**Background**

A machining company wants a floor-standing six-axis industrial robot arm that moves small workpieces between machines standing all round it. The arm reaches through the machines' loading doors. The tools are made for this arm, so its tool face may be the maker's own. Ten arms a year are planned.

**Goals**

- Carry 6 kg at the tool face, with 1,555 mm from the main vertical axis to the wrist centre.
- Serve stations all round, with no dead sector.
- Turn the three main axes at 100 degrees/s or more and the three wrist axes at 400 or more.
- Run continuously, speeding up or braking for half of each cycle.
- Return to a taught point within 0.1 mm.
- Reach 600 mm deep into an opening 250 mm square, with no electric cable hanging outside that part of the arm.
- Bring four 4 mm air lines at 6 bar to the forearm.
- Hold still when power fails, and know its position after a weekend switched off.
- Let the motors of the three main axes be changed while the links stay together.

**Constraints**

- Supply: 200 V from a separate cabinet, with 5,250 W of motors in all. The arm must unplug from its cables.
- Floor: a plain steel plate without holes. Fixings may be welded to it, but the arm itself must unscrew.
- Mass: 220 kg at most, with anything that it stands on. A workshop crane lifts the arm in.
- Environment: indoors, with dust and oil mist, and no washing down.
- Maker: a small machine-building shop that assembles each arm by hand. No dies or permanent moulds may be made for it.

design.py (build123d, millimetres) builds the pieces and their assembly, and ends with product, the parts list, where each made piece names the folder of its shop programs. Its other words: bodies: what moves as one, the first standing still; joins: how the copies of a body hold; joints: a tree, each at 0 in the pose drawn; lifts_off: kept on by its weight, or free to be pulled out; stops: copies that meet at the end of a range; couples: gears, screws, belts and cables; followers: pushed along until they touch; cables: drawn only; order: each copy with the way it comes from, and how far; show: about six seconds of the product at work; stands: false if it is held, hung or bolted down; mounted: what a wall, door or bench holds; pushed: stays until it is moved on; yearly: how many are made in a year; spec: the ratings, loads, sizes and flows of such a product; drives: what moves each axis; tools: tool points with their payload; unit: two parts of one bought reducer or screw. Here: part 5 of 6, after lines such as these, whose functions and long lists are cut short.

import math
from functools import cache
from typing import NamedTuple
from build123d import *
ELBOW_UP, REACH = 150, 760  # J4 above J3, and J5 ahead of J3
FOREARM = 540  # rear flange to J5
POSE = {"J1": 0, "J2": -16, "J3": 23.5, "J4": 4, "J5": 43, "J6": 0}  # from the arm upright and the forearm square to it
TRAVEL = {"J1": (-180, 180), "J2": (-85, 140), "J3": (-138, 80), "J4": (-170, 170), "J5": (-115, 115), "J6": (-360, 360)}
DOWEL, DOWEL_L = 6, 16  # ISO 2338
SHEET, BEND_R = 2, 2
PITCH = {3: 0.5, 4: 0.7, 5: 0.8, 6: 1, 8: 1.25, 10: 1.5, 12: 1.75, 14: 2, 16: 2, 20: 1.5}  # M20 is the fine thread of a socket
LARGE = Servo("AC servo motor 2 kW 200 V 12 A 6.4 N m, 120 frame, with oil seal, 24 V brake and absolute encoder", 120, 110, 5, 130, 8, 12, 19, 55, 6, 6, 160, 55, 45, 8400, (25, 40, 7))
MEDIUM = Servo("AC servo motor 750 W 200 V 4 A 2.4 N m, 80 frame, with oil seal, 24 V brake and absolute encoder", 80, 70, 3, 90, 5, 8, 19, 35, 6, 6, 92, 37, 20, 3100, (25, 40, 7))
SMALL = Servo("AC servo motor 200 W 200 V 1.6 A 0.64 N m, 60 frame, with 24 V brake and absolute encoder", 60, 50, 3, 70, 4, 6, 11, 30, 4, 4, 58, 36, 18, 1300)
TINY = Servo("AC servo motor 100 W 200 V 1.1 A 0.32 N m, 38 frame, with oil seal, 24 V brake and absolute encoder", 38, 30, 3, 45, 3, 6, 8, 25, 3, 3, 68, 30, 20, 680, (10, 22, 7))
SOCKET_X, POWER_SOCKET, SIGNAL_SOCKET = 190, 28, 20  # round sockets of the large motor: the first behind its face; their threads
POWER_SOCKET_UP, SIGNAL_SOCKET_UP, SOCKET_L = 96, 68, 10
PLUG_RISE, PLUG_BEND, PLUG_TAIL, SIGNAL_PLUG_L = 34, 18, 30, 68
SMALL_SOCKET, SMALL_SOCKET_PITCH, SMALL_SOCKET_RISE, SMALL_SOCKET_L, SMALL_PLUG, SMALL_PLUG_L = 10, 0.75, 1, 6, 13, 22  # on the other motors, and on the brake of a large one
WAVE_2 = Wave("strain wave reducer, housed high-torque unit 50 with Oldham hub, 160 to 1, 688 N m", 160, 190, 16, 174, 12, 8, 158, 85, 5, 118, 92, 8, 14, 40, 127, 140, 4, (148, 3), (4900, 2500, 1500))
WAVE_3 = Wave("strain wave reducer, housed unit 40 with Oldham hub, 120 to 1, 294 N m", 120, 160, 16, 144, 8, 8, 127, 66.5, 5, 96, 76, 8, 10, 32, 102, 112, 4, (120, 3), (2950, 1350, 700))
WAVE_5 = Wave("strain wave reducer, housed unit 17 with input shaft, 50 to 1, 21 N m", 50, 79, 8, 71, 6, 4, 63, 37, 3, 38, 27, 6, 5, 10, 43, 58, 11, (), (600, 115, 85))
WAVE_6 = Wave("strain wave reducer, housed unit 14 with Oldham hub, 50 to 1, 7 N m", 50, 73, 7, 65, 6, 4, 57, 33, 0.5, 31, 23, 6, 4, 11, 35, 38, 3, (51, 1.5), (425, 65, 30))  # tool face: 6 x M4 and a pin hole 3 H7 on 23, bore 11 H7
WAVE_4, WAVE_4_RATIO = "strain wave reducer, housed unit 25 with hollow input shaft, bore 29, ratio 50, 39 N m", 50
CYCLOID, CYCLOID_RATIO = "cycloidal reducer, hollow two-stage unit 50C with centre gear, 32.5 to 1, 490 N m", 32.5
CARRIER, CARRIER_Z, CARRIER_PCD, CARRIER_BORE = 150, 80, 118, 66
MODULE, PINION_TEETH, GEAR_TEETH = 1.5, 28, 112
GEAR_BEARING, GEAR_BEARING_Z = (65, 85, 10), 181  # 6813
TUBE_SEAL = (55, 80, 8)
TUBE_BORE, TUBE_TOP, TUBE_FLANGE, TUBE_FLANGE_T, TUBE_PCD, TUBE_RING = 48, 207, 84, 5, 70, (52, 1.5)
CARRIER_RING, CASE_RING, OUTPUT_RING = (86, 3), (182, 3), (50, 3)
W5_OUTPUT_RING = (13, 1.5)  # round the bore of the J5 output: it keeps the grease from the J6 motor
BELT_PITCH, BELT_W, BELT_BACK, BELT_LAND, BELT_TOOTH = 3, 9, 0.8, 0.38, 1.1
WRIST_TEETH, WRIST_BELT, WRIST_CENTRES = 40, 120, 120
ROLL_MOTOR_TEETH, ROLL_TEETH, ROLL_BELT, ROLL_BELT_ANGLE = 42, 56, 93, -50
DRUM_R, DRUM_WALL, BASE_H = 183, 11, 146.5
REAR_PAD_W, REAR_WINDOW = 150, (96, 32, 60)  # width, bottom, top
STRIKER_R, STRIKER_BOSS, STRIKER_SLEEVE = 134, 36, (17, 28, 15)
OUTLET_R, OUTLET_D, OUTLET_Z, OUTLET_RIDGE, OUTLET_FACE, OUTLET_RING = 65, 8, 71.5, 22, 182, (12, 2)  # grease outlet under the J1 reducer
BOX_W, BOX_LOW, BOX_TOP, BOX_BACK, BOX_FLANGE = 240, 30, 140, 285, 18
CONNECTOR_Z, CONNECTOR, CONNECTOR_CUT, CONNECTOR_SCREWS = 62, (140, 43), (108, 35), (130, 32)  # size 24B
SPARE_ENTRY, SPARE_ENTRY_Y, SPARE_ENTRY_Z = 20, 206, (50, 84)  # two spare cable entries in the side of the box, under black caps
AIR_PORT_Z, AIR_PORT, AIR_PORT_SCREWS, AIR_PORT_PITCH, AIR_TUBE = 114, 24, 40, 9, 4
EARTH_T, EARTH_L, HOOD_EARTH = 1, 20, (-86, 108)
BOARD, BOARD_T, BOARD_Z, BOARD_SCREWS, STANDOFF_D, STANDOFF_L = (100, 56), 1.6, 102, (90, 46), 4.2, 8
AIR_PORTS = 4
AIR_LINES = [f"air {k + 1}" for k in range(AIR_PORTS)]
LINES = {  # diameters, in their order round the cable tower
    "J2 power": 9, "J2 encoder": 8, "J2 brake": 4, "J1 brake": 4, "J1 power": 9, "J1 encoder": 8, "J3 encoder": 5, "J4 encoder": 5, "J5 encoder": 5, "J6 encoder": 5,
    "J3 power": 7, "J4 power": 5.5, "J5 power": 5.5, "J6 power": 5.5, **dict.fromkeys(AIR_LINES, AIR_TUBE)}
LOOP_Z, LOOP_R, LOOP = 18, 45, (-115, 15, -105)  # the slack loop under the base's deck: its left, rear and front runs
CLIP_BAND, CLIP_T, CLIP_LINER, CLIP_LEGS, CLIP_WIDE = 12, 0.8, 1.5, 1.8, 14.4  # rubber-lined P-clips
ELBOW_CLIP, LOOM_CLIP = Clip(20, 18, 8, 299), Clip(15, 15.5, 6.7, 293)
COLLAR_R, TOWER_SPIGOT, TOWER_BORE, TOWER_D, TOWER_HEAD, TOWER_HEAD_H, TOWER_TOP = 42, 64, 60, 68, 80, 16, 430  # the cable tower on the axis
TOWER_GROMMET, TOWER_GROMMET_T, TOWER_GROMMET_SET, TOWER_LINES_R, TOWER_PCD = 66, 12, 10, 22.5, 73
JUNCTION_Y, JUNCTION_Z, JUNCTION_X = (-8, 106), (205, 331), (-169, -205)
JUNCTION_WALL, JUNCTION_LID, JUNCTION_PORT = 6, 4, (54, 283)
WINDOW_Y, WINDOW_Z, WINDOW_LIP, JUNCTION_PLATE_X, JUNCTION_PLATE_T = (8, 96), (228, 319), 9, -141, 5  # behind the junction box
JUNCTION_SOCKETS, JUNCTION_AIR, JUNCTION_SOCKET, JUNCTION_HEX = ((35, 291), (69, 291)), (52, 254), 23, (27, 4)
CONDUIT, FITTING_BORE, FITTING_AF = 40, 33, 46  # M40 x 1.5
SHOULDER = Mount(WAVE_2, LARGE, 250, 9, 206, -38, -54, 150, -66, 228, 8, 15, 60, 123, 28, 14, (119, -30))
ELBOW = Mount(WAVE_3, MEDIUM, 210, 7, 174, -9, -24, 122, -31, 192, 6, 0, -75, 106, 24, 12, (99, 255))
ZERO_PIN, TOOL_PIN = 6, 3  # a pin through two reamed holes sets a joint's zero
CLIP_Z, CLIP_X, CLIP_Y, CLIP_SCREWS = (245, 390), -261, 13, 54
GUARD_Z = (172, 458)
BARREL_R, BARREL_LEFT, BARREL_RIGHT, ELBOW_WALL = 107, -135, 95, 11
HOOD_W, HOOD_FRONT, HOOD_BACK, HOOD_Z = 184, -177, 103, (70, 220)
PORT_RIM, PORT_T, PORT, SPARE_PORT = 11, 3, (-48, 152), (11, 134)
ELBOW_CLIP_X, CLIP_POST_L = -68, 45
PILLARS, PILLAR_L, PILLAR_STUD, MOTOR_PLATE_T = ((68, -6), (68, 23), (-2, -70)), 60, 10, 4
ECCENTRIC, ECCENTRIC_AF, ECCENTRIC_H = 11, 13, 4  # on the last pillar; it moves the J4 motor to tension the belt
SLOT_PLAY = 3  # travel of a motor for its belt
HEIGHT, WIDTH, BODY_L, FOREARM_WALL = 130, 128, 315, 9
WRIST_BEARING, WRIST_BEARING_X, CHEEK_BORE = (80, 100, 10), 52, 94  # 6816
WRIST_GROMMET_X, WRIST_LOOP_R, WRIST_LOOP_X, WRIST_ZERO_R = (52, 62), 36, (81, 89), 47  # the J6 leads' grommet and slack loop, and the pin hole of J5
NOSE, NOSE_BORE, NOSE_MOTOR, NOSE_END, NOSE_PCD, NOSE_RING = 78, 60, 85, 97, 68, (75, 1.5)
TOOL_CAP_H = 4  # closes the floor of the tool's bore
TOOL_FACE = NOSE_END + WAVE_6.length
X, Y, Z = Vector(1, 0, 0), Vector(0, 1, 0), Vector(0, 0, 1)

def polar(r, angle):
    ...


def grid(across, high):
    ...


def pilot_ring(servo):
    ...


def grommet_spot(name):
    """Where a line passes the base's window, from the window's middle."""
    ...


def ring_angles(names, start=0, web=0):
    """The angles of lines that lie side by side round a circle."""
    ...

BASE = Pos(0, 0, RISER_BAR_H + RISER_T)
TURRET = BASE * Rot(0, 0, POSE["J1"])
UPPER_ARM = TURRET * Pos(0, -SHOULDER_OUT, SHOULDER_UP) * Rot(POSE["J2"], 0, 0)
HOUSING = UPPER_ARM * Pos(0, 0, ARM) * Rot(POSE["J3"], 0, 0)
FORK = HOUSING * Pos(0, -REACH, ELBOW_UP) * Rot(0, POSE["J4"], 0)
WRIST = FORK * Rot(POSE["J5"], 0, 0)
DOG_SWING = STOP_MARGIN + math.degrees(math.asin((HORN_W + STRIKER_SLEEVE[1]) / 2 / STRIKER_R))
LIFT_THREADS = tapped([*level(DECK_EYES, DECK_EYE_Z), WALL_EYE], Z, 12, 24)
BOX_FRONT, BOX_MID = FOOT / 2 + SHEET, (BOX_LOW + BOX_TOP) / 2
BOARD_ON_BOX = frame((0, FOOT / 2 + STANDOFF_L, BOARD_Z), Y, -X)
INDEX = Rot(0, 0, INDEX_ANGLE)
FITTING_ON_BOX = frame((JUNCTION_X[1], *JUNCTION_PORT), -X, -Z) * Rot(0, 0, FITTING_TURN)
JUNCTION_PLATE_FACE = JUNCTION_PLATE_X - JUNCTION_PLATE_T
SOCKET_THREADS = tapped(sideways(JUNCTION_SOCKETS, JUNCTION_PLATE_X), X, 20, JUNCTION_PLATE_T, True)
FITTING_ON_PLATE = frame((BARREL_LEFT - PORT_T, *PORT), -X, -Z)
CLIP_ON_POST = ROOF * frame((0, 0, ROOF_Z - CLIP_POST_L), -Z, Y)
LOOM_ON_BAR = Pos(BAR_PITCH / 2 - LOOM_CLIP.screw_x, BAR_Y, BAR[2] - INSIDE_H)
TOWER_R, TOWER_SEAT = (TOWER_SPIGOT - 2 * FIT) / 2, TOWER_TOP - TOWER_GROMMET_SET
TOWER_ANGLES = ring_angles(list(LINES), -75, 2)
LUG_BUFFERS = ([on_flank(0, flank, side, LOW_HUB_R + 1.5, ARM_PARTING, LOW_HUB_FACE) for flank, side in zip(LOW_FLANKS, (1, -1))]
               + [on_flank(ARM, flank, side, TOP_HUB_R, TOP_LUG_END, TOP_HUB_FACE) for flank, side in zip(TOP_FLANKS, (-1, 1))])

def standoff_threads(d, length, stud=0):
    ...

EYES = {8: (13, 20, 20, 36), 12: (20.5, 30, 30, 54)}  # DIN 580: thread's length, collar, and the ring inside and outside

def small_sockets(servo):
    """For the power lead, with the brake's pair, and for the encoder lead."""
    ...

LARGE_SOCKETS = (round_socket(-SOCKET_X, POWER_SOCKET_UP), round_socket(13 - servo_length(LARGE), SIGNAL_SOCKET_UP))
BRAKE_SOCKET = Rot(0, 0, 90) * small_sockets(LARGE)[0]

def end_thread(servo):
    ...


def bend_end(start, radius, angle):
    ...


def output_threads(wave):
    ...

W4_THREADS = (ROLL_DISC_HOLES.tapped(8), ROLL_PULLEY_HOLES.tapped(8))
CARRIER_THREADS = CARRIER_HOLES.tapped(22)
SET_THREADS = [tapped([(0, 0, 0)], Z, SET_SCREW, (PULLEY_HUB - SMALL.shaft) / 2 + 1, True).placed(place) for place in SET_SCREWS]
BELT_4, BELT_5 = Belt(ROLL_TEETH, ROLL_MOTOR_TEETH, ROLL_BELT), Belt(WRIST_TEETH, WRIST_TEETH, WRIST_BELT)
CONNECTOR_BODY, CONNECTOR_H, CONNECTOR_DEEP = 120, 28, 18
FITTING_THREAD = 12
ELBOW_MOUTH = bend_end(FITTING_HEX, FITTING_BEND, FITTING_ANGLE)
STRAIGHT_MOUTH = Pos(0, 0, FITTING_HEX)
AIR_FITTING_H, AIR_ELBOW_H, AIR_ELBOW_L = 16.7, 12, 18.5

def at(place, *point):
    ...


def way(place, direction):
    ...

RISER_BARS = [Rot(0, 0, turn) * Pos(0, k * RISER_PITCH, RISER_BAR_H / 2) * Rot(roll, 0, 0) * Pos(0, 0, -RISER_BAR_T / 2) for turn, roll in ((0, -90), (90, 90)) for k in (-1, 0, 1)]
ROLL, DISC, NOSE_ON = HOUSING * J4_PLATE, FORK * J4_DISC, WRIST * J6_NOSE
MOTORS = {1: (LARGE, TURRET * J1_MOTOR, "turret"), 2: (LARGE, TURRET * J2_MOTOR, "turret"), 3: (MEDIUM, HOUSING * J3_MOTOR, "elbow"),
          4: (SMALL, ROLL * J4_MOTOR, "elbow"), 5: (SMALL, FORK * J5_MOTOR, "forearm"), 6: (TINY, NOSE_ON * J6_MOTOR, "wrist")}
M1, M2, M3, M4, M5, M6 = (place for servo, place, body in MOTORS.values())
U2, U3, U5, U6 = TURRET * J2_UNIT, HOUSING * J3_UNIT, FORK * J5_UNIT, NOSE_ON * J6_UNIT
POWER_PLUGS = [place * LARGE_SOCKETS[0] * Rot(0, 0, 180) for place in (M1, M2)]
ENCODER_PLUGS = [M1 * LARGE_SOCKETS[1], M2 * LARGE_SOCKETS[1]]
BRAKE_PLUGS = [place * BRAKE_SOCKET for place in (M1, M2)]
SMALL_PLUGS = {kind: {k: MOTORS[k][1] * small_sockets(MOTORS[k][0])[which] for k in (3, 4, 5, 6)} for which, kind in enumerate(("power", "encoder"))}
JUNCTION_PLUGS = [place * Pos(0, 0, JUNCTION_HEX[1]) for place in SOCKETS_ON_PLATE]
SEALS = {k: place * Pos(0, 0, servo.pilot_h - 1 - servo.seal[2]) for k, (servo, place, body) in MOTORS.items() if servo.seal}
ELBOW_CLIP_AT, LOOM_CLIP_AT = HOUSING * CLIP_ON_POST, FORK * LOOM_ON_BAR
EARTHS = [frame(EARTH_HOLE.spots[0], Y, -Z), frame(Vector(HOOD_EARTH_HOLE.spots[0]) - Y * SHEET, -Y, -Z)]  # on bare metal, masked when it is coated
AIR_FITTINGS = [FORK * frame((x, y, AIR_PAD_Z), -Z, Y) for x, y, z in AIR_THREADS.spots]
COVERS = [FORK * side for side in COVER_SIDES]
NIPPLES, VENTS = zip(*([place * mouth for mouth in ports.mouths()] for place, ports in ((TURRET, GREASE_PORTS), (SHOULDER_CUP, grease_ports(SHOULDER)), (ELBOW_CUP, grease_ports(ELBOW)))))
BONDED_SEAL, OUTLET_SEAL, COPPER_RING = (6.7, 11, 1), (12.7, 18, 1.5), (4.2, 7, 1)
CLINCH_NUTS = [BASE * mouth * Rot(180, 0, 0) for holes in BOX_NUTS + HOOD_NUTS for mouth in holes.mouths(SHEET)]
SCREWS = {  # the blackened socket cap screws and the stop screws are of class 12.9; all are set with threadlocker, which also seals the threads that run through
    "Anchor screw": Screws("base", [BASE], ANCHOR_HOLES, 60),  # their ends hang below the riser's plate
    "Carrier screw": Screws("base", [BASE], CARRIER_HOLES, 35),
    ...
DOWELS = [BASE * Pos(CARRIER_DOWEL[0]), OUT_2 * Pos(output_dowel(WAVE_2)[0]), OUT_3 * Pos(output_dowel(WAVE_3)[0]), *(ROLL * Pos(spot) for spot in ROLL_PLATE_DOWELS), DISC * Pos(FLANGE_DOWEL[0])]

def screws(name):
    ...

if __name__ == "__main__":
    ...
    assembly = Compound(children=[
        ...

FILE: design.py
        *screws("Block screw"),  # Block screw
        *screws("Tension bolt"),  # Tension bolt
        *screws("Fitting plate screw"),  # Fitting plate screw
        *screws("Bar screw"),  # Bar screw
        *screws("Loom screw"),  # Loom screw
        *screws("Belt cover screw"),  # Belt cover screw
        *screws("Cable cover screw"),  # Cable cover screw
        *screws("Belt cap screw"),  # Belt cap screw
        *screws("Cable cap screw"),  # Cable cap screw
        *screws("Drum screw"),  # Drum screw
        *screws("Ring screw"),  # Ring screw
        *screws("Nose screw"),  # Nose screw
        *screws("J6 motor screw"),  # J6 motor screw
        *screws("J6 reducer screw"),  # J6 reducer screw
        *screws("J6 end screw"),  # J6 end screw
    ])


LINKS = {"base": BASE, "turret": TURRET, "upper arm": UPPER_ARM, "elbow": HOUSING, "forearm": FORK, "wrist": WRIST}


def bent(body, corners, radius=0):
    """Stations (body, point, direction) along straight runs, with an arc at each corner."""
    points = [Vector(corner) for corner in corners]
    ways = [(b - a).normalized() for a, b in zip(points, points[1:])]
    stations = [(points[0], ways[0])]
    for point, a, b in zip(points[1:], ways, ways[1:]):
        half = math.radians(a.get_angle(b)) / 2
        run, middle = radius * math.tan(half), (point + (b - a).normalized() * (radius / math.cos(half) - radius), (a + b).normalized())
        stations += [(point - a * run, a), *[middle] * (half > 0.5), (point + b * run, b)]
    stations.append((points[-1], ways[-1]))
    return [(body, at(LINKS[body], point), way(LINKS[body], direction)) for k, (point, direction) in enumerate(stations) if k == 0 or (point - stations[k - 1][0]).length > 4]


def flowing(*rows):
    """Stations of a smooth curve through (body, point) rows; a row may end in its direction."""
    points = [at(LINKS[row[0]], row[1]) for row in rows]
    lead = lambda k: ((points[k] - points[k - 1]).normalized() + (points[k + 1] - points[k]).normalized()).normalized()
    return [(row[0], points[k], way(LINKS[row[0]], Vector(row[2]).normalized()) if len(row) > 2 else lead(k)) for k, row in enumerate(rows)]


def mouth_row(body, place, depth, outward=1):
    return body, at(place, 0, 0, depth), way(place, Z) * outward


CONDUIT_X = CLIP_X - CONDUIT / 2
CONDUIT_WAY = flowing(
    mouth_row("turret", FITTING_ON_BOX * ELBOW_MOUTH, 2),
    ("turret", (-272, 22, 205)), ("turret", (-322, -40, 160)), ("turret", (-360, -105, 247)),
    ("upper arm", (CONDUIT_X, CLIP_Y, GUARD_Z[0]), Z), ("upper arm", (CONDUIT_X, CLIP_Y, GUARD_Z[1]), Z),
    ("elbow", (-356, 14, 60), (-0.15, -0.1, 1)), ("elbow", (-296, -15, 156)), ("elbow", (-215, -38, 163)),
    mouth_row("elbow", FITTING_ON_PLATE * STRAIGHT_MOUTH, 2, -1))
ELBOW_LOOM, FOREARM_LOOM = (at(place, 0, 0, clip.height()) for place, clip in ((CLIP_ON_POST, ELBOW_CLIP), (LOOM_ON_BAR, LOOM_CLIP)))
# The middle of the bundle: round the slack loop and up into the tower; from the junction box to the elbow's clip; and on to the forearm's
BASE_TRUNK = (bent("base", [(0, 75, LOOP_Z + 4), (0, LOOP[1], LOOP_Z), (*LOOP[:2], LOOP_Z), (LOOP[0], LOOP[2], LOOP_Z), (0, LOOP[2], LOOP_Z), (0, 0, LOOP_Z), (0, 0, CARRIER_Z)], LOOP_R)
              + flowing(("turret", (0, 0, TOWER_TOP - 130), Z)))
ARM_TRUNK = (flowing(("turret", (JUNCTION_X[1], *JUNCTION_PORT), -X)) + CONDUIT_WAY
             + flowing(("elbow", (BARREL_LEFT + 12, *PORT), X), ("elbow", ELBOW_LOOM - X * 10, X), ("elbow", ELBOW_LOOM + X * 10, X)))
FOREARM_TRUNK = (bent("elbow", [ELBOW_LOOM + X * 10, (0, PORT[0], ELBOW_UP), (0, HOOD_FRONT + PILLAR_L + 16, ELBOW_UP)], 45)[2:]
                 + bent("forearm", [(0, FOREARM - 130, 0), (0, BODY_L + 45, 0), FOREARM_LOOM + Y * 32, FOREARM_LOOM - Y * 10], 60))
WRIST_LINES = [name for name in LINES if name[:2] in ("J5", "J6")]
ARM_LEADS = [name for name in LINES if name[:2] in ("J3", "J4", "J5", "J6")]


def packed(*rings):
    """Where each line lies in a bundle of rings (lines, radius, first angle)."""
    return {name: polar(r, angle) for names, r, start in rings for name, angle in ring_angles(names, start).items()}


BASE_BUNDLE = packed((WRIST_LINES + AIR_LINES, 6.1, 30), ([name for name in LINES if name not in WRIST_LINES + AIR_LINES], 13.2, -105))
ARM_BUNDLE = packed((AIR_LINES, 2.85, 0), (ARM_LEADS, 7.6, -80))
FOREARM_BUNDLE = packed((WRIST_LINES[-1:], 0, 0), (WRIST_LINES[:-1] + AIR_LINES, 5.2, -30))


def bundled(spot, trunk, side):
    """A line's own stations along a trunk, which does not twist; side is the bundle's first axis at its start."""
    stations, last = [], trunk[0][2]
    for body, point, direction in trunk:
        side, last = (side - (last + direction) * (side.dot(direction) / (1 + last.dot(direction)))).normalized(), direction
        stations.append((body, point + side * spot[0] + direction.cross(side) * spot[1], direction))
    return stations


def branch(name, stations, lead, *corners):
    """The stations, and from the last of them by the line's own corners to its end."""
    body, point, direction = stations[-1]
    return stations + bent(body, [at(LINKS[body].inverse(), p) for p in (point, point + direction * lead)] + list(corners), 3.2 * LINES[name])[1:]


def base_line(name, *way_on):
    """From the connector through the base's grommet, along the bundle, and out of the tower's grommet."""
    inside, window, (x, z) = BOX_BACK - CONNECTOR_DEEP, sum(REAR_WINDOW[1:]) / 2, grommet_spot(name)
    if name in AIR_LINES:
        u, v = air_spot(name)
        start = bent("base", [(u, inside, AIR_PORT_Z + v), (u, inside - 24 - z, AIR_PORT_Z + v), (x, inside - 24 - z, window + z), (x, DRUM_R - 24, window + z)], 14)
    else:
        start = flowing(("base", (x, inside, CONNECTOR_Z + z), -Y), ("base", (x, BOX_FRONT + 6, window + z), -Y), ("base", (x, DRUM_R - 24, window + z), -Y))
    held = [("turret", (*polar(TOWER_LINES_R, TOWER_ANGLES[name]), z), Z) for z in (TOWER_SEAT - 6, TOWER_TOP + SHEET + 2)]
    return branch(name, start + bundled(BASE_BUNDLE[name], BASE_TRUNK[::-1], way(TURRET, X))[::-1] + flowing(*held), *way_on)


def air_spot(name):
    return grid(AIR_PORT_PITCH, AIR_PORT_PITCH)[AIR_LINES.index(name)]


def junction_spot(name):
    """The y and z at which a line passes the junction plate."""
    if name in AIR_LINES:
        return Vector(JUNCTION_AIR) + Vector(air_spot(name))
    return Vector(JUNCTION_SOCKETS["encoder" in name]) + Vector(polar(4.3, 45 + 90 * int(name[1])))


def arm_line(name, *way_on):
    """From the junction plate through the conduit; the wrist's leads and the air tubes go on through J4."""
    y, z, _ = junction_spot(name)
    stations = flowing(("turret", (JUNCTION_PLATE_FACE - (16 if name in AIR_LINES else 2), y, z), -X)) + bundled(ARM_BUNDLE[name], ARM_TRUNK, way(TURRET, Y))
    if name in FOREARM_BUNDLE:
        stations += bundled(FOREARM_BUNDLE[name], FOREARM_TRUNK, way(HOUSING, Z))
    return branch(name, stations, *way_on)


def into(body, place, end, rise, spot=(0, 0)):
    """The last two corners of a line that runs into a plug's or a fitting's end."""
    return [at(LINKS[body].inverse() * place, *spot, end + up) for up in (rise, 0)]


def into_angle_plug(place, rise, spot=(0, 0)):
    return into("turret", place * bend_end(PLUG_RISE, PLUG_BEND, 90), PLUG_TAIL, rise, spot)


def into_motor(name, rise):
    k = int(name[1])
    return into(MOTORS[k][2], SMALL_PLUGS[name[3:]][k], SMALL_PLUG_L, rise)


def to_junction(name):
    """The way on of a line from the tower to the junction plate."""
    (y, z, _), lead = junction_spot(name), 4 * LINES[name] + 4
    if name in AIR_LINES:
        down, x = polar(TOWER_HEAD - 18, 180 + 8 * AIR_LINES.index(name)), JUNCTION_PLATE_FACE + CONNECTOR_DEEP
        return lead, (*down, TOWER_TOP + SHEET + 2 + lead), (*down, z), (x + 30, y, z), (x, y, z)
    over, end = into_angle_plug(JUNCTION_PLUGS["encoder" in name], 0, polar(4.3, 45 + 90 * int(name[1])))
    return lead, (over.X, over.Y, TOWER_TOP + SHEET + 2 + lead), end


def to_wrist(kind, x, z):
    """A J6 lead: out of the side window, round J5 in a long slack loop under the cover, and in through the wrist's grommet."""
    name, r, plug = f"J6 {kind}", WRIST_LOOP_R, SMALL_PLUGS[kind][6]
    _, y_in, z_in = at(FORK.inverse(), plug.position)
    tail = bent("forearm", [(x, 0, r), (x, 2 * r, r), (x, 2 * r, -8), (x, y_in, z_in), (WRIST_GROMMET_X[0], y_in, z_in)], 3.2 * LINES[name])[1:]
    return (arm_line(name, 20, (24, 178, z), (76, 138, z), (x, 100, -r), (x, 0, -r)) + bent("forearm", [(x, 0, -r), (x, -r, -r), (x, -r, r), (x, 0, r)], r)[1:]
            + tail[:-4] + [("wrist", *station[1:]) for station in tail[-4:]] + [("wrist", at(plug, 0, 0, SMALL_PLUG_L), way(plug, -Z))])


# Two looms, each made up with its plugs on the bench: from the base's connector to J1, J2 and the junction plate, and from there to J3 to J6.
# They go in plugged: the grommets are slit, the clips open, the connector's modules unclip, and the arm's loom is drawn in by its slim plugs, one after another.
# All lines are rated for 360 degrees of twist a metre. J1 twists 0.9 m between the base's grommet and the tower's, J4 0.5 m between two clips, and J5 0.6 m.
HARNESS = [
    ("J1 power", base_line("J1 power", 40, (95, 75, 474), (95, 253, 474), *into_angle_plug(POWER_PLUGS[0], 47))),
    ("J1 encoder", base_line("J1 encoder", 86, (0, 272, 520), *into("turret", ENCODER_PLUGS[0], SIGNAL_PLUG_L, 31))),
    ("J1 brake", base_line("J1 brake", 20, (105, 40, 454), *into("turret", BRAKE_PLUGS[0], SMALL_PLUG_L, 22))),
    ("J2 power", base_line("J2 power", 30, (78, -52, 464), *into_angle_plug(POWER_PLUGS[1], 30))),
    ("J2 encoder", base_line("J2 encoder", 36, (92, -6, 470), (92, -14, 222), (124, -22, 222)) + flowing(
        ("turret", (124, -22, 222), (1, -0.25, 0)), ("turret", (170, -42, 212)), ("turret", (210, -90, 209)), ("turret", (234, -100, 242)), ("turret", (200, -100, 330)), ("turret", (164, -96, 420)),
        ("turret", (164, -92, 585), Z), ("turret", (150, -111, 609), (-0.6, -0.8, 0)), ("turret", into("turret", ENCODER_PLUGS[1], SIGNAL_PLUG_L, 0)[0], -Z))[1:]),
    ("J2 brake", base_line("J2 brake", 18, (60, -6, 452), (60, -28, 218), (150, -28, 218), (178, -98, 226), (210, -100, 306), (172, -100, 420), (160, -24, 445), *into("turret", BRAKE_PLUGS[1], SMALL_PLUG_L, 23))),
    *((name, base_line(name, *to_junction(name))) for name in ARM_LEADS + AIR_LINES),
    *((f"J3 {kind}", arm_line(f"J3 {kind}", 28, *into_motor(f"J3 {kind}", 24))) for kind in SMALL_PLUGS),
    *((f"J4 {kind}", arm_line(f"J4 {kind}", 16, (0, -25 + 20 * k, 190), *into_motor(f"J4 {kind}", 37))) for k, kind in enumerate(SMALL_PLUGS)),
    *((f"J5 {kind}", arm_line(f"J5 {kind}", 14, *into_motor(f"J5 {kind}", 16))) for kind in SMALL_PLUGS),
    *((name, arm_line(name, 16, *into("forearm", place, AIR_FITTING_H, 22))) for name, place in zip(AIR_LINES, AIR_FITTINGS)),
    *((f"J6 {kind}", to_wrist(kind, x, z)) for kind, x, z in zip(SMALL_PLUGS, WRIST_LOOP_X, (-23.5, -16.5))),
]
BATTERY_PLUG = (0, -20, BOARD_T + 6)  # on the board
BATTERY_LEAD = bent("base", [at(BOARD_ON_BOX, BATTERY_PLUG), at(BOARD_ON_BOX, Vector(BATTERY_PLUG) + Z * 22), (46, BOX_BACK - 40, CONNECTOR_Z + 8), (46, BOX_BACK - CONNECTOR_DEEP, CONNECTOR_Z + 8)], 12)
EARTH_LEADS = [bent("base", [at(place, EARTH_L, 0, 3), at(place, EARTH_L + 7, 0, 4), (-48, BOX_FRONT + 40, CONNECTOR_Z + z), (-48, BOX_BACK - CONNECTOR_DEEP, CONNECTOR_Z + z)], 9) for place, z in zip(EARTHS, (-6, 6))]


def cable(d, finish, stations):
    return {"d": d, "finish": finish, "through": [[body, list(point), list(direction)] for body, point, direction in stations]}


# ---------------------------------------------------------------- Parts list
WHITE, CREAM, BLACK, RED = "#e6e7ea paint", "#e9e6d8 paint", "#17150f paint", "#7c2e20 paint"
DARK, MIRROR = "#55585e anodised aluminium", "#5e5a52 polished anodised aluminium"
CAST_AL, AL, SHEET_AL, STEEL, MILD = "aluminium A356", "aluminium 6061-T6", "aluminium 5052-H32", "steel C45", "mild steel S235"  # the foundry delivers its castings in temper T6
MADE = {
    "Riser plate": (MILD, RED), "Riser bar": (MILD, RED),
    "Base": ("cast iron", WHITE), "Cable tube": (STEEL, "steel"), "Connector box": ("steel DC01", CREAM), "Connector hood": ("steel DC01", CREAM),
    "Box lid": ("steel DC01", CREAM), "Cable grommet": ("rubber NBR", "black rubber"), "Stop dog": (STEEL, "blackened steel"),
    "Dog buffer": ("TPU", "#e6e7ea plastic"), "Lug buffer": ("TPU", "#e6e7ea plastic"), "Base index plate": ("stainless steel 304", "stainless steel"), "Cable tower": (AL, "aluminium"),
    "Tower grommet": ("rubber NBR", "black rubber"), "Tower ring": (SHEET_AL, "aluminium"), "Junction plate": (AL, "aluminium"), "Wrist grommet": ("rubber NBR", "black rubber"),
    "Shoulder motor flange": (AL, DARK), "Elbow motor flange": (AL, DARK), "Belt hatch": (SHEET_AL, WHITE), "Cap gasket": ("rubber NBR", "#d8d8d8 rubber"),
    "Battery board": ("FR4", "green plastic"), "Rating plate": ("stainless steel 304", "#6f6a66 steel"), "Index plate": ("stainless steel 304", "stainless steel"),
    "Turret": (CAST_AL, WHITE), "Pinion": ("case-hardening steel 16MnCr5", "ground steel"), "Junction box": (AL, CREAM), "Shoulder mount": (AL, DARK),
    "Upper arm": (CAST_AL, WHITE), "Conduit guard": (SHEET_AL, WHITE), "Elbow housing": (CAST_AL, WHITE), "Elbow mount": (AL, DARK),
    "Motor cover": (SHEET_AL, WHITE), "Conduit plate": (SHEET_AL, "#7a776c aluminium"), "Roll plate": (AL, "aluminium"), "Roll motor plate": (MILD, "zinc steel"),
    "Roll disc": (AL, WHITE), "Roll tube": (AL, "aluminium"), "Forearm": (CAST_AL, WHITE), "Cover gasket": ("rubber NBR", "#d8d8d8 rubber"), "Long cover": (AL, WHITE), "Raised cover": (AL, WHITE),
    "Sliding plate": (STEEL, "blackened steel"), "Tension block": (STEEL, "blackened steel"), "Fitting plate": (AL, WHITE), "Cable bar": (AL, "aluminium"),
    "Wrist drum": (AL, MIRROR), "Hollow ring": (STEEL, "steel"), "Connection base": (AL, MIRROR),
}


def bought(name, material, finish, grams=None, *holes, threads=()):
    piece = {"bought": name, "material": material, "finish": finish, "threads": [*threads, *(thread for these in holes for thread in these.threads())]}
    return {key: value for key, value in {**piece, "grams": grams}.items() if value}


def thread(male, d, pitch, length, place=Location()):
    return {"male": male, "d": d, "pitch": pitch, "from": list(place.position), "to": list(at(place, 0, 0, length))}


def motor_pieces(name, servo):
    small = lambda place: thread(True, SMALL_SOCKET, SMALL_SOCKET_PITCH, SMALL_SOCKET_L, place)
    power, signal = ([thread(True, d, 1.5, SOCKET_L, place)] for d, place in zip((POWER_SOCKET, SIGNAL_SOCKET), LARGE_SOCKETS))
    sockets = (power + [small(BRAKE_SOCKET)], signal) if servo == LARGE else [[small(place)] for place in small_sockets(servo)]
    return {f"{name} stator": bought(servo.name, "steel", BLACK, round(0.55 * servo.grams)),
            f"{name} rotor": bought(servo.name, "steel", "steel", round(0.2 * servo.grams), end_thread(servo)),
            f"{name} brake": bought(servo.name, "steel", BLACK, round(0.2 * servo.grams), threads=sockets[0]),
            f"{name} encoder": bought(servo.name, "aluminium", BLACK, round(0.05 * servo.grams), threads=sockets[1]),
            **({f"{name} seal": bought(servo.name, "rubber", "black rubber", servo.seal[1] // 5)} if servo.seal else {})}


def small_plug_piece(poles):
    return bought(f"circular straight plug M{SMALL_SOCKET}, keyed, {poles}", "brass", "nickel", 12, threads=[thread(False, SMALL_SOCKET, SMALL_SOCKET_PITCH, SMALL_SOCKET_L + 1)])


def clip_pieces(name, clip, grams):
    title = f"long-leg cable clip {clip.d} mm, rubber-lined steel {CLIP_BAND} wide, M5 at {clip.screw_x} from the loom"
    return {f"{name} band": bought(title, "steel", "zinc steel", grams[0]), f"{name} liner": {**bought(title, "rubber", "black rubber", grams[1]), "flexible": True}}


def reducer_pieces(joint, wave, finish="steel", output="flexspline"):
    return {f"{joint} reducer housing": bought(wave.name, "steel", finish, wave.grams[0]),
            f"{joint} flexspline" if output == "flexspline" else output: bought(wave.name, "steel", finish, wave.grams[1], output_threads(wave)),
            f"{joint} wave generator": bought(wave.name, "steel", "ground steel", wave.grams[2])}


def bearing_pieces(name, size, grams, kind):
    title = "thin section bearing {} x {} x {}, radial, C3, {}".format(*size, kind)
    return {f"{name} {part}": bought(title, "bearing steel", "ground steel", round(share * grams)) for part, share in (("outer ring", 0.46), ("inner ring", 0.41), ("balls", 0.13))}


def pulley_pieces(name, teeth):
    title = f"timing pulley HTD 3M, {teeth} teeth, {BELT_W} mm belt, bore {SMALL.shaft} with keyway"
    return {name: bought(title, AL, "aluminium", 46, *SET_THREADS),
            f"{name} set screws": bought(title, "steel", "blackened steel", 2, threads=[{**t, "male": True} for these in SET_THREADS for t in these._replace(depth=8).threads()])}


RINGS = {"Tube": TUBE_RING, "Carrier": CARRIER_RING, "Case": CASE_RING, "J2": WAVE_2.ring, "J3": WAVE_3.ring, "Output": OUTPUT_RING, "J5": W5_OUTPUT_RING, "Wrist": NOSE_RING, "J6": WAVE_6.ring,
         "Large motor": pilot_ring(LARGE), "Medium motor": pilot_ring(MEDIUM), "Wrist motor": pilot_ring(TINY), "Shoulder flange": SHOULDER.ring(), "Elbow flange": ELBOW.ring(), "Outlet": OUTLET_RING}
HEAVY_CONNECTOR = "heavy-duty connector size 24B, bulkhead housing with two levers and a six-module insert, 400 V, up to 40 A"
AIR_ELBOW = "push-in elbow M5, 4 mm tube, 10 bar"
BOUGHT = {
    **motor_pieces("Large motor", LARGE), **motor_pieces("Medium motor", MEDIUM), **motor_pieces("Small motor", SMALL), **motor_pieces("Wrist motor", TINY),
    "J1 reducer case": bought(CYCLOID, "steel", "steel", 4400), "J1 reducer carrier": bought(CYCLOID, "steel", "steel", 7800, CARRIER_THREADS), "J1 centre gear": bought(CYCLOID, "steel", "ground steel", 2700),
    **reducer_pieces("J2", WAVE_2), **reducer_pieces("J3", WAVE_3), **reducer_pieces("J5", WAVE_5), **reducer_pieces("J6", WAVE_6, "#4a4845 polished steel", "Tool flange"),
    "J4 reducer housing": bought(WAVE_4, "steel", "steel", 900), "J4 flexspline": bought(WAVE_4, "steel", "steel", 450, W4_THREADS[0]), "J4 wave generator": bought(WAVE_4, "steel", "ground steel", 300, W4_THREADS[1]),
    **bearing_pieces("Gear bearing", GEAR_BEARING, 125, "open"),
    **bearing_pieces("Wrist bearing", WRIST_BEARING, 152, "sealed"),  # its two lip seals are not drawn
    **pulley_pieces("Roll pulley", ROLL_MOTOR_TEETH), **pulley_pieces("Wrist pulley", WRIST_TEETH),
    "Hollow pulley": bought(f"timing pulley HTD 3M, {ROLL_TEETH} teeth, {BELT_W} mm belt, flange-mounted", AL, "aluminium", 45),
    **{name: {**bought(f"timing belt round-tooth 3 mm, {BELT_W} wide, endless, {belt.teeth * BELT_PITCH} long, {belt.teeth} teeth", "rubber", "black rubber", 6), "flexible": True} for name, belt in (("Roll belt", BELT_4), ("Wrist belt", BELT_5))},
    **{f"{name} O-ring": {"bought": "ORING {}x{}".format(*ring)} for name, ring in RINGS.items()},
    "Shaft seal": bought("rotary shaft seal {} x {} x {}, type A, nbr".format(*TUBE_SEAL), "rubber", "black rubber", 45),
    "Tool cap": bought(f"sealing end cover {WAVE_6.bore} x {TOOL_CAP_H}, nbr", "rubber", "black rubber", 0.5),
    "Bonded seal": bought("bonded seal M6, {} x {} x {}, nitrile, 400 bar".format(*BONDED_SEAL), "steel", "zinc steel", 0.4),
    "Copper ring": bought("flat sealing ring {} x {} x {}, copper, for M4".format(*COPPER_RING), "copper", "copper", 0.2),
    "Clinch nut": {"bought": "CLINCH M4"},
    "Outlet seal": bought("bonded seal M12, {} x {} x {}, nitrile, 400 bar".format(*OUTLET_SEAL), "steel", "zinc steel", 1.2),
    "Striker sleeve": bought("spacer sleeve {} x {} x {}, hardened steel".format(*STRIKER_SLEEVE), "steel", "blackened steel", 46),
    "Pin hole plug": bought(f"push-in cap for a {ZERO_PIN} mm hole", "LDPE", "#e6e7ea plastic", 0.2),
    "Entry cap": bought(f"push-in cap for a {SPARE_ENTRY} mm hole in sheet", "LDPE", "black plastic", 1.4),
    **clip_pieces("Elbow clip", ELBOW_CLIP, (7.7, 2.1)), **clip_pieces("Loom clip", LOOM_CLIP, (6.6, 1.6)),
    "Clip post": bought(f"hexagon standoff M5 x {CLIP_POST_L}, female-female, steel", "steel", "zinc steel", 16, *standoff_threads(5, CLIP_POST_L)),
    "Circlip": bought("shaft circlip DIN 471 80 x 2.5, groove 76.5 x 2.65", "spring steel", "blackened steel", 27),
    "Dowel": {"bought": f"ISO2338 {DOWEL}x{DOWEL_L}"}, "Standoff": {"bought": f"STANDOFF M3x{STANDOFF_L}"},
    **{f"{name} hub washer": {"bought": f"ISO7089 M{wave.out_screw}", "finish": "blackened steel"} for name, wave in (("Lower", WAVE_2), ("Upper", WAVE_3))},
    "Pillar washer": {"bought": "ISO7089 M6"}, "Slide washer": {"bought": "ISO7089 M4"}, "Blanking nut": {"bought": "ISO4032 M6"}, "Earth nut": {"bought": "ISO4032 M5"},
    "End washer": bought("shaft end washer 6.6 x 28 x 3", "steel", "blackened steel", 14), "Small end washer": bought("shaft end washer 3.2 x 10 x 1", "steel", "blackened steel", 0.6),
    "Pillar": bought(f"hexagon standoff M6 x {PILLAR_L} + {PILLAR_STUD}, male-female, steel", "steel", "zinc steel", 40, *standoff_threads(6, PILLAR_L, PILLAR_STUD), threads=[thread(True, 6, PITCH[6], -PILLAR_STUD)]),
    "Eccentric": bought(f"eccentric spacer for M6, collar {ECCENTRIC}, {ECCENTRIC_AF} across flats, {SLOT_PLAY / 2} off centre, steel", "steel", "zinc steel", 5),
    "Eye bolt": bought("forged lifting eye M8 x 13, 140 kg", "steel", "zinc steel", 55, threads=[thread(True, 8, PITCH[8], -EYES[8][0])]),  # lifts the elbow with the forearm, 44 kg, at a change of reducer
    # The whole robot hangs on these four from a spreader, folded to J2 = -70 and J3 = 80, where its centre of mass lies between them
    "Lifting eye": bought("forged lifting eye DIN 580 M12 x 20.5, 340 kg", "steel", "zinc steel", 163, threads=[thread(True, 12, PITCH[12], -EYES[12][0])]),
    "Grease nipple": bought("grease nipple DIN 71412 A M6", "steel", "zinc steel", 3, threads=[thread(True, 6, PITCH[6], -5.5)]),
    "Power plug": bought("circular angle plug, keyed, 4 poles, 400 V 46 A", "aluminium", "#4b5040 paint", 130, threads=[thread(False, POWER_SOCKET, 1.5, SOCKET_L + 1)]),
    "Encoder plug": bought("circular straight plug, keyed, 10 poles, 50 V 3 A", "aluminium", "#26282c paint", 60, threads=[thread(False, SIGNAL_SOCKET, 1.5, SOCKET_L + 1)]),
    "Brake plug": small_plug_piece("2 poles, 60 V 4 A"), "Small power plug": small_plug_piece("6 poles, 250 V 6 A"), "Small encoder plug": small_plug_piece("8 poles, 50 V 1 A"),
    "Junction socket": bought("circular panel socket M23, keyed, codable insert, M20 x 1.5 fixing thread, 28 poles, 250 V 8 A", "brass", "nickel", 55,
                              threads=[thread(True, SOCKET_THREADS.screw, PITCH[20], -JUNCTION_PLATE_T - 2), thread(True, JUNCTION_SOCKET, 1, SOCKET_L, Pos(0, 0, JUNCTION_HEX[1]))]),
    "Junction plug": bought("circular angle plug M23, keyed, codable insert, 28 poles, 250 V 8 A", "aluminium", "nickel", 95, threads=[thread(False, JUNCTION_SOCKET, 1, SOCKET_L + 1)]),
    "Connector housing": bought(HEAVY_CONNECTOR, "aluminium", "grey paint", 260),  # the flange gasket that it is sold with is not drawn
    "Connector insert": bought(HEAVY_CONNECTOR, "polycarbonate", "light grey plastic", 170),
    "Air port": bought("multi-tube bulkhead coupling, 4 tubes of 4 mm, 10 bar", "aluminium", "aluminium", 45),
    "Earth terminal": bought("ring terminal M5, 2.5 mm2, crimped", "copper", "tin", 2),
    "Conduit elbow": bought("conduit fitting M40 x 1.5, 45 degrees, IP65", "nylon", "black plastic", 60, threads=[thread(True, CONDUIT, 1.5, -FITTING_THREAD)]),
    "Conduit fitting": bought("conduit fitting M40 x 1.5, straight, IP65", "nylon", "black plastic", 35, threads=[thread(True, CONDUIT, 1.5, -FITTING_THREAD)]),
    "Locknut": bought("gland locknut M40 x 1.5", "brass", "nickel", 30, threads=[thread(False, CONDUIT, 1.5, -6)]),
    "Conduit clip": bought(f"saddle clip for {CONDUIT} mm conduit", "steel", "zinc steel", 20),
    "Air elbow": bought(AIR_ELBOW, "brass", "nickel", 5, threads=[thread(True, 5, PITCH[5], -4)]), "Air elbow collar": bought(AIR_ELBOW, "pom", "orange plastic", 0.2),
    "Air fitting": bought("push-in pneumatic fitting M5, 4 mm tube, straight, 10 bar", "brass", "nickel", 8, threads=[thread(True, 5, PITCH[5], -4)]),
    **{name: {"bought": f"{these.standard} M{these.holes.screw}x{these.length}", "finish": these.finish} for name, these in SCREWS.items()},
}


def copies(name, count=None):
    return [f"{name}-{k + 1}" for k in range(count or len(SCREWS[name].seats()))]


def ones(*names):
    """Copies by name; a name without a number means the first."""
    return [name if name[-1].isdigit() else f"{name}-1" for name in names]


def motor(k, *parts):
    name, copy = {1: ("Large", 1), 2: ("Large", 2), 3: ("Medium", 1), 4: ("Small", 1), 5: ("Small", 2), 6: ("Wrist", 1)}[k]
    return [f"{name} motor {part}-{copy}" for part in parts or ("stator", "rotor", "brake", "encoder", "seal") if part != "seal" or k in SEALS]


def motor_case(k):
    return motor(k, "stator", "brake", "encoder", "seal")


def small_plugs(k):
    return [f"Small {kind} plug-{k - 2}" for kind in SMALL_PLUGS]


def clip(name):
    return ones(f"{name} clip band", f"{name} clip liner")


def all_of(*counts):
    return [copy for name, count in counts for copy in copies(name, count)]


RISER_COPIES = copies("Riser bar", len(RISER_BARS))
NUT_COPIES = copies("Clinch nut", len(CLINCH_NUTS))
LID_NUT_COPIES, BACK_NUT_COPIES, HOOD_NUT_COPIES = NUT_COPIES[:4], NUT_COPIES[4:8], NUT_COPIES[8:]
EYE_COPIES, LUG_BUFFER_COPIES = copies("Lifting eye", len(LIFT_THREADS.spots)), copies("Lug buffer", len(LUG_BUFFERS))
LOW_WASHER_COPIES, TOP_WASHER_COPIES = copies("Lower hub washer", WAVE_2.out_screws), copies("Upper hub washer", WAVE_3.out_screws)
BODIES = {  # a bearing's balls go with its outer ring, and a belt with its link
    "base": ones("Base"),
    "stop dog": ones("Stop dog"),
    "turret": ones("Turret", "J1 reducer case", "Case O-ring", "Index plate", "Shaft seal", "Gear bearing outer ring", "Gear bearing balls", "Junction box", "Conduit elbow", "Locknut", "Striker sleeve",
                   "Cable tower", "Tower grommet", "Tower ring", "Junction plate", "Air port-2", "Shoulder mount", "Shoulder motor flange", "Shoulder flange O-ring", "J2 reducer housing", "J2 O-ring")
              + motor_case(1) + motor_case(2) + EYE_COPIES
              + all_of(*((name, 2) for name in ("Power plug", "Encoder plug", "Brake plug", "Junction socket", "Junction plug", "Grease nipple", "Bonded seal", "Large motor O-ring"))),
    "J1 input": ones("J1 centre gear", "Gear bearing inner ring"),
    "J1 rotor": motor(1, "rotor") + ones("Pinion", "End washer"),
    "upper arm": ones("Upper arm", "J2 flexspline", "J3 flexspline", "Conduit guard", "Dowel-2", "Dowel-3") + all_of(("Output O-ring", 2), ("Conduit clip", 2))
                 + LUG_BUFFER_COPIES + LOW_WASHER_COPIES + TOP_WASHER_COPIES,
    "J2 rotor": motor(2, "rotor") + ones("J2 wave generator", "End washer-2"),
    "elbow": ones("Elbow housing", "Elbow mount", "J3 reducer housing", "J3 O-ring", "Motor cover", "Conduit plate", "Conduit fitting", "Locknut-2", "Blanking nut", "Eye bolt", "Roll plate", "J4 reducer housing",
                  "Roll motor plate", "Roll belt", "Dowel-4", "Dowel-5", "Elbow motor flange", "Elbow flange O-ring", "Medium motor O-ring", "Grease nipple-3", "Bonded seal-3", "Bonded seal-4", "Belt hatch", "Eccentric", "Clip post")
             + motor_case(3) + motor_case(4) + small_plugs(3) + small_plugs(4) + clip("Elbow") + all_of(("Pillar", 3), ("Pillar washer", 2)),
    "J3 rotor": motor(3, "rotor") + ones("J3 wave generator", "End washer-3"),
    "forearm": ones("Forearm", "J4 flexspline", "Roll disc", "Roll tube", "Dowel-6", "Sliding plate", "Tension block", "Wrist belt", "Fitting plate", "Cable bar", "Pin hole plug", "J5 reducer housing",
                    "Wrist bearing outer ring", "Wrist bearing balls") + motor_case(5) + small_plugs(5) + clip("Loom")
               + all_of(("Cover gasket", 2), ("Long cover", 2), ("Cap gasket", 2), ("Raised cover", 2), ("Slide washer", 4), ("Air elbow", 4), ("Air elbow collar", 4), ("Air fitting", 4)),
    "J4 input": ones("J4 wave generator", "Hollow pulley"),
    "J4 rotor": motor(4, "rotor") + ones("Roll pulley", "Roll pulley set screws"),
    "wrist": ones("Wrist drum", "J5 flexspline", "J5 O-ring", "Hollow ring", "Wrist bearing inner ring", "Circlip", "Connection base", "Wrist O-ring", "J6 reducer housing", "J6 O-ring", "Wrist motor O-ring", "Wrist grommet")
             + motor_case(6) + small_plugs(6) + copies("Copper ring", 4),
    "J5 input": ones("J5 wave generator", "Wrist pulley", "Wrist pulley set screws"),
    "J5 rotor": motor(5, "rotor") + ones("Wrist pulley-2", "Wrist pulley set screws-2"),
    "tool flange": ones("Tool flange", "Tool cap"),
    "J6 rotor": motor(6, "rotor") + ones("J6 wave generator", "Small end washer"),
}
for name, these in SCREWS.items():
    BODIES[these.body] += copies(name)

AXES = {"J1": ("base", "turret", TURRET, Z), "J2": ("turret", "upper arm", UPPER_ARM, X), "J3": ("upper arm", "elbow", HOUSING, X),
        "J4": ("elbow", "forearm", FORK, Y), "J5": ("forearm", "wrist", WRIST, X), "J6": ("wrist", "tool flange", WRIST, Y)}
SHAFTS = {"J1 input": ("turret", TURRET, Z), "J1 rotor": ("turret", M1, -Z), "J2 rotor": ("turret", UPPER_ARM, X), "J3 rotor": ("elbow", HOUSING, X), "J4 input": ("elbow", FORK, Y), "J4 rotor": ("elbow", M4, -Z),
          "J5 input": ("forearm", WRIST, X), "J5 rotor": ("forearm", M5, -Z), "J6 rotor": ("wrist", WRIST, Y)}
# The motor's torque by the ratio and an efficiency of 0.7 to 0.8, or the reducer's limit if that is less
# The output bearings of J2 and J4 allow tilting moments of 759 and 258 N m. The controller ramps J1, J2 and J3 to speed in 0.3, 0.5 and 0.4 s at full reach
RATINGS = {1: (490, 1225, 140), 2: (688, 1530, 112), 3: (215, 617, 180), 4: (29, 89, 450), 5: (21, 44, 450), 6: (7, 23, 522)}  # rated and peak N m, degrees a second


def hinge(name, on, moves, place, axis):
    return {"name": name, "type": "hinge", "on": on, "moves": moves, "at": list(place.position), "axis": list(way(place, axis))}


# ---------------------------------------------------------------- Order of assembly
def put(names, place=None, direction=None, travel=60):
    names = ones(names) if isinstance(names, str) and names[0] != "@" else [names] if isinstance(names, str) else names
    return {"put": names, **({"from": list(way(place, direction)), "travel": travel} if place else {})}


def fasten(*names):
    return [put(copies(name), SCREWS[name].seats()[0], Z, SCREWS[name].length + 2) for name in names]


def fasten_from_side(name):
    """Screws that are swung in under an overhang before they go down."""
    seats = SCREWS[name].seats()
    middle = sum((seat.position for seat in seats), Vector()) / len(seats)
    return [{"put": [copy], "path": [list(way(seat, Z * (SCREWS[name].length + SCREWS[name].holes.sink + 2))), list((seat.position - middle).normalized() * 150)]} for copy, seat in zip(copies(name), seats)]


def group(name, steps, place, direction, travel):
    return [{"group": name, "steps": steps}, put(f"@{name}", place, direction, travel)]


def reducer(joint, output=None):
    return ones(f"{joint} reducer housing", output or f"{joint} flexspline", f"{joint} wave generator")


def bearing(name):
    return ones(*(f"{name} {part}" for part in ("outer ring", "inner ring", "balls")))


def in_place(name, how):
    # an O-ring is stretched over its shaft, and a belt slides on together with its pulley
    return {"put": ones(name), "in_place": how}


def covered(k, side):
    place = COVERS[k]
    return [put(f"Cover gasket-{k + 1}", place, Z), put(f"Long cover-{k + 1}", place, Z), *fasten(f"{side} cover screw"),
            put(f"Cap gasket-{k + 1}", place, Z), put(f"Raised cover-{k + 1}", place, Z), *fasten(f"{side} cap screw")]


def greased(k):
    """The nipple and the vent of J1, J2 or J3."""
    return [put(f"Grease nipple-{k}", NIPPLES[k - 1], Z, 20), put(f"Bonded seal-{k}", VENTS[k - 1], Z, 20), *fasten(f"J{k} vent screw")]


def flanged_motor(k, name, ring):
    place = MOTORS[k][1]
    return [put(f"{name} flange O-ring", place, -Z), put(f"{name} motor flange", place, -Z), *fasten(f"J{k} flange screw"), *greased(k), put(ring, place, -Z),
            put(motor(k), place, -Z, 90), *fasten(f"J{k} motor screw"), put(f"End washer-{k}", place, Z, 80), *fasten(f"J{k} end screw")]


def plugged(k, off, out):
    """The two plugs of one of the smaller motors; they come so far off their sockets, and then out of their link."""
    return [{"put": [copy], "path": [list(way(SMALL_PLUGS[kind][k], Z * off)), list(out)]} for copy, kind in zip(small_plugs(k), SMALL_PLUGS)]


J1_STEPS = [
    put("Turret"), put("Shaft seal", BASE, -Z, 80),
    *group("J1 reducer", [put(ones("J1 reducer case", "J1 reducer carrier", "J1 centre gear")), put(bearing("Gear bearing"), BASE, Z), put("Dowel", BASE, -Z),
                          put("Case O-ring", BASE, Z), put("Carrier O-ring", BASE, -Z)], BASE, -Z, 80), *fasten("Case screw"),
    put("Striker sleeve", TURRET, -Z), *fasten("Striker screw"), put("Outlet O-ring", BASE, -Z),
    *group("base", [put("Base"), put("Rating plate", BASE, -Y), put("Base index plate", BASE * INDEX, X), put(copies("Dog buffer", 2), BASE, Z), put("Stop dog", BASE, Z),
                    put("Outlet seal", BASE, X), *fasten("Outlet screw")], BASE, -Z, 100), *fasten("Carrier screw"),
    *group("cable tube", [put("Cable tube"), in_place("Tube O-ring", "opened")], BASE, -Z, 220), *fasten("Cable tube screw"),
    put("Cable tower", TURRET, Z), put("Tower grommet", TURRET, Z), put("Tower ring", TURRET, Z), *fasten("Tower screw"), put(EYE_COPIES, TURRET, Z),
    *group("junction plate", [put("Junction plate"), put(copies("Junction socket", 2), TURRET, X), put("Air port-2", TURRET, -X), *fasten("Junction air screw")], TURRET, -X, 60),
    *fasten("Junction plate screw"), put(copies("Junction plug", 2), TURRET, X, 20),
    put("Large motor O-ring", M1, -Z),
    *group("J1 motor", [put(motor(1)), put("Pinion", M1, Z), put("End washer", M1, Z), *fasten("J1 end screw")], M1, -Z, 90), *fasten("J1 motor screw"),
    *greased(1), put("Index plate", TURRET * INDEX, X),
    *group("junction box", [put("Junction box"), put("Conduit elbow", TURRET, -X), put("Locknut", TURRET, X)], TURRET, -X, 60), *fasten("Junction box screw")]
J2_STEPS = [
    put("Shoulder mount", U2, Z, 90), *fasten("Shoulder mount screw", "J2 stop screw"),
    *group("J2 reducer", [put(reducer("J2")), put("Dowel-2", U2, Z), put("J2 O-ring", U2, -Z), put("Output O-ring", U2, Z)], U2, Z, 100), *fasten("J2 reducer screw"),
    *flanged_motor(2, "Shoulder", "Large motor O-ring-2"),
    *[put(f"{name}-{k + 1}", place, Z, 20) for name, places in (("Power plug", POWER_PLUGS), ("Encoder plug", ENCODER_PLUGS), ("Brake plug", BRAKE_PLUGS)) for k, place in enumerate(places)],
    *group("upper arm", [put("Upper arm"), *[put(copy, UPPER_ARM * place, Z, 20) for copy, place in zip(LUG_BUFFER_COPIES, LUG_BUFFERS)]], UPPER_ARM, -X, 90),
    put(LOW_WASHER_COPIES, UPPER_ARM, -X), *fasten("Lower hub screw")]
J3_STEPS = [
    put("Elbow housing"), put(ones("Dowel-4", "Dowel-5"), ROLL, Z), put("Eye bolt", HOUSING, Z),
    *group("elbow clip", [put("Clip post"), put(clip("Elbow"), ELBOW_CLIP_AT, Z), *fasten("Elbow clip screw")], ELBOW_CLIP_AT, Z, 40), *fasten("Post screw"),
    *group("J3 drive", [put("Elbow mount"), *group("J3 reducer", [put(reducer("J3")), put("Dowel-3", U3, Z), put("J3 O-ring", U3, -Z), put("Output O-ring-2", U3, Z)], U3, Z, 60), *fasten("J3 reducer screw"),
                        *flanged_motor(3, "Elbow", "Medium motor O-ring")], U3, Z, 200), *fasten("Elbow mount screw", "J3 stop screw"), *plugged(3, 10, way(HOUSING, X * 130)),
    *group("conduit plate", [put("Conduit plate"), put("Conduit fitting", HOUSING, -X), put("Locknut-2", HOUSING, X),
                             put("Bonded seal-4", HOUSING, -X), *fasten("Blanking screw"), put("Blanking nut", HOUSING, X)], HOUSING, -X, 30), *fasten("Conduit plate screw")]
J4_STEPS = [
    put("Roll plate"), *fasten("J4 stop screw"), put(reducer("J4"), ROLL, -Z), *fasten("J4 reducer screw"), put("Hollow pulley", ROLL, -Z), *fasten("Pulley screw"),
    put(copies("Pillar", 3), ROLL, -Z),
    *group("J4 motor", [put(motor(4)), put("Roll motor plate", M4, Z), *fasten("J4 motor screw"), put(ones("Roll pulley", "Roll pulley set screws"), M4, Z)], ROLL, -Z, 60),
    in_place("Roll belt", "wound"), put(copies("Pillar washer", 2), ROLL, -Z), put("Eccentric", ROLL, -Z), *fasten("Eccentric screw", "Pillar screw"),
    put("Roll disc", ROLL, Z), *fasten("Roll disc screw"), put("Roll tube", ROLL, Z, 120), *fasten("Roll tube screw"), put("Dowel-6", ROLL, Z)]
FOREARM_STEPS = [
    put("Forearm"), {"group": "cable bar", "steps": [put("Cable bar"), put(clip("Loom"), FORK, Z), *fasten("Loom screw")]},
    {"put": ["@cable bar"], "path": [list(way(FORK, Z * 30)), list(way(FORK, X * 130))]}, *fasten("Bar screw"),
    put("Wrist drum", FORK, -Y, 140), *group("J5 reducer", [put(reducer("J5")), put("J5 O-ring", U5, Z)], U5, -Z, 60), *fasten("J5 reducer screw", "Drum screw"),
    *group("hollow ring", [put("Hollow ring"), put(bearing("Wrist bearing"), FORK, X), put("Circlip", FORK, X)], FORK, X, 60), *fasten("Ring screw"),
    *group("J6 motor", [put("Connection base"), in_place("Wrist O-ring", "opened"), put("Wrist motor O-ring", M6, -Z), put(motor(6), M6, -Z, 90), *fasten("J6 motor screw")], U6, Z, 110),
    put(copies("Copper ring", 4), U6, Z), *fasten("Nose screw"), *plugged(6, 30, way(FORK, X * 40)), put("Wrist grommet", FORK, X), put("Pin hole plug", FORK, -X),
    *group("J6 reducer", [put(reducer("J6", "Tool flange")), put("J6 O-ring", U6, -Z)], U6, Z, 40), put("Small end washer", U6, Z, 40), *fasten("J6 reducer screw", "J6 end screw"), put("Tool cap", U6, Z),
    *group("J5 motor", [put("Sliding plate"), put(motor(5), M5, -Z), *fasten("J5 motor screw")], M5, Z, 130), put(copies("Slide washer", 4), FORK, -X), *fasten("Slide screw"), *plugged(5, 80, way(FORK, X * 100)),
    put("Tension block", FORK, -X), *fasten("Block screw"), *[put(ones(f"Wrist pulley-{k}", f"Wrist pulley set screws-{k}"), FORK, -X) for k in (1, 2)], in_place("Wrist belt", "wound"), *fasten("Tension bolt"),
    *group("fitting plate", [put("Fitting plate"), put(copies("Air fitting", AIR_PORTS), FORK, -Z), *[put(ones(f"Air elbow-{k + 1}", f"Air elbow collar-{k + 1}"), FORK, Z) for k in range(AIR_PORTS)]], FORK, Z, 40),
    *fasten("Fitting plate screw")]
RISER_STEPS = [put("Riser plate"), put(RISER_COPIES[:3], BASE, -Z), put(RISER_COPIES[3:], BASE, -Z)]
CLOSING_STEPS = [
    put("Cable grommet", BASE, Y),
    *group("connector box", [put("Connector box"), put(copies("Standoff", 4), BASE, -Y), put(LID_NUT_COPIES, BASE, -Z, 10), put(BACK_NUT_COPIES, BASE, -Y, 10), put(copies("Entry cap", 2), BASE, -X)], BASE, Y, 40),
    *fasten("Box screw"), put("Earth terminal", BASE, Y), *fasten("Earth screw"),
    put("Battery board", BASE, Y), *fasten("Board screw"),
    *group("hood", [put("Connector hood"), put(HOOD_NUT_COPIES, BASE, -Y, 10), put(ones("Connector housing", "Connector insert"), BASE, Y), put("Air port", BASE, Y), *fasten("Connector screw", "Air port screw"),
                    *fasten("Hood earth screw"), put("Earth terminal-2", BASE, -Y), put("Earth nut", BASE, -Y)], BASE, Y, 120),
    *fasten("Hood screw"), put("Box lid", BASE, Z, 20), *fasten("Lid screw"),
    put(copies("Conduit clip", 2), UPPER_ARM, -X), *fasten("Clip screw"), put("Conduit guard", UPPER_ARM, -X), *fasten("Guard screw"),
    *plugged(4, 10, way(HOUSING, Y * 200)), put("Motor cover", HOUSING, X), *fasten("Motor cover screw"), put("Belt hatch", HOUSING, Y), *fasten("Hatch screw"), *covered(0, "Belt"), *covered(1, "Cable"),
    *group("riser", RISER_STEPS, BASE, -Z, 40), *fasten_from_side("Anchor screw")]

product = {
    "name": "Six-axis industrial robot arm",
    "yearly": 10,
    "pieces": {**{name: {"folder": name.lower().replace(" ", "_"), "material": material, "finish": finish} for name, (material, finish) in MADE.items()}, **BOUGHT},
    "bodies": BODIES,
    # Flat covers and plates without a gasket, and the corners of the connector box, are closed with liquid sealant, which is not drawn
    "joins": [[*ones(a, b), how] for a, b, how in (
        ("Rating plate", "Base", "glue"), ("Index plate", "Turret", "glue"), ("Base index plate", "Base", "glue"), ("Cable tower", "Turret", "glue"),
        *((copy, "Base", "glue") for copy in copies("Dog buffer", 2)), *((copy, "Upper arm", "glue") for copy in LUG_BUFFER_COPIES),
        ("Wrist grommet", "Hollow ring", "press"), ("Pin hole plug", "Forearm", "press"), ("Shaft seal", "Turret", "press"), ("Gear bearing inner ring", "J1 centre gear", "press"),
        ("Wrist bearing outer ring", "Forearm", "press"), ("Wrist bearing inner ring", "Hollow ring", "press"), ("Circlip", "Hollow ring", "snap"), ("Tool cap", "Tool flange", "press"),
        *((copy, sheet, "press") for these, sheet in ((LID_NUT_COPIES + BACK_NUT_COPIES, "Connector box"), (HOOD_NUT_COPIES, "Connector hood")) for copy in these),
        *zip(copies("Air elbow collar", AIR_PORTS), copies("Air elbow", AIR_PORTS), ["press"] * AIR_PORTS), *((copy, "Connector box", "press") for copy in all_of(("Standoff", 4), ("Entry cap", 2))),
        *((copy, "Riser plate", "weld") for copy in RISER_COPIES),  # stitched MAG fillets
        *zip(copies("Dowel", len(DOWELS)), ("J1 reducer carrier", "J2 flexspline", "J3 flexspline", "Elbow housing", "Elbow housing", "Roll disc"), ["press"] * len(DOWELS)))],
    # The controller ends each range. To keep forearm and wrist off turret and base, it lowers the end of J3 evenly from 80 at J2 = 10 to 45 at J2 = 80 and beyond, and to 75 behind J2 = -75
    # Urethane buffers stand 3 degrees beyond the ranges of J1, J2 and J3, and a stop screw 2 degrees beyond that of J4; J5 and J6 have no stop
    "joints": [{**hinge(name, *axis), "range": [end - POSE[name] for end in TRAVEL[name]]} for name, axis in AXES.items()] + [hinge(name, on, name, place, axis) for name, (on, place, axis) in SHAFTS.items()]
              + [{**hinge("stop dog", "base", "stop dog", BASE, Z), "range": [-DOG_SWING, DOG_SWING], "lifts_off": True}],
    "followers": [{"joint": "stop dog", "between": ones("Stop dog", "Striker sleeve"), "pushed": True}],
    "stops": [{"joint": "stop dog", "at": side * DOG_SWING, "between": ["Stop dog-1", copy]} for side, copy in zip((1, -1), copies("Dog buffer", 2))],
    "couples": [
        {"follows": "J1 input", "drive": "J1", "ratio": -CYCLOID_RATIO, "between": ones("J1 centre gear", "J1 reducer carrier"), "unit": True},
        {"follows": "J1 rotor", "drive": "J1 input", "ratio": -GEAR_TEETH / PINION_TEETH, "between": ones("Pinion", "J1 centre gear")},
        {"follows": "J2 rotor", "drive": "J2", "ratio": -WAVE_2.ratio, "between": ones("J2 wave generator", "J2 flexspline"), "unit": True},
        {"follows": "J3 rotor", "drive": "J3", "ratio": WAVE_3.ratio, "between": ones("J3 wave generator", "J3 flexspline"), "unit": True},
        {"follows": "J4 input", "drive": "J4", "ratio": -WAVE_4_RATIO, "between": ones("J4 wave generator", "J4 flexspline"), "unit": True},
        {"follows": "J4 rotor", "drive": "J4 input", "between": ones("Roll pulley", "Hollow pulley"), "belt": "Roll belt-1"},
        {"follows": "J5 input", "drive": "J5", "ratio": -WAVE_5.ratio, "between": ones("J5 wave generator", "J5 flexspline"), "unit": True},
        {"follows": "J5 rotor", "drive": "J5 input", "between": ones("Wrist pulley-2", "Wrist pulley"), "belt": "Wrist belt-1"},
        {"follows": "J6 rotor", "drive": "J6", "ratio": -WAVE_6.ratio, "between": ones("J6 wave generator", "Tool flange"), "unit": True}],
    "drives": [{"joint": f"J{k}", "by": motor(k, "stator", "rotor"), "rated": rated, "peak": peak, "speed": speed, "brake": True} for k, (rated, peak, speed) in RATINGS.items()],
    "tools": [{"on": "Tool flange-1", "at": list(at(NOSE_ON, 0, 0, TOOL_FACE)), "payload_kg": 6}],
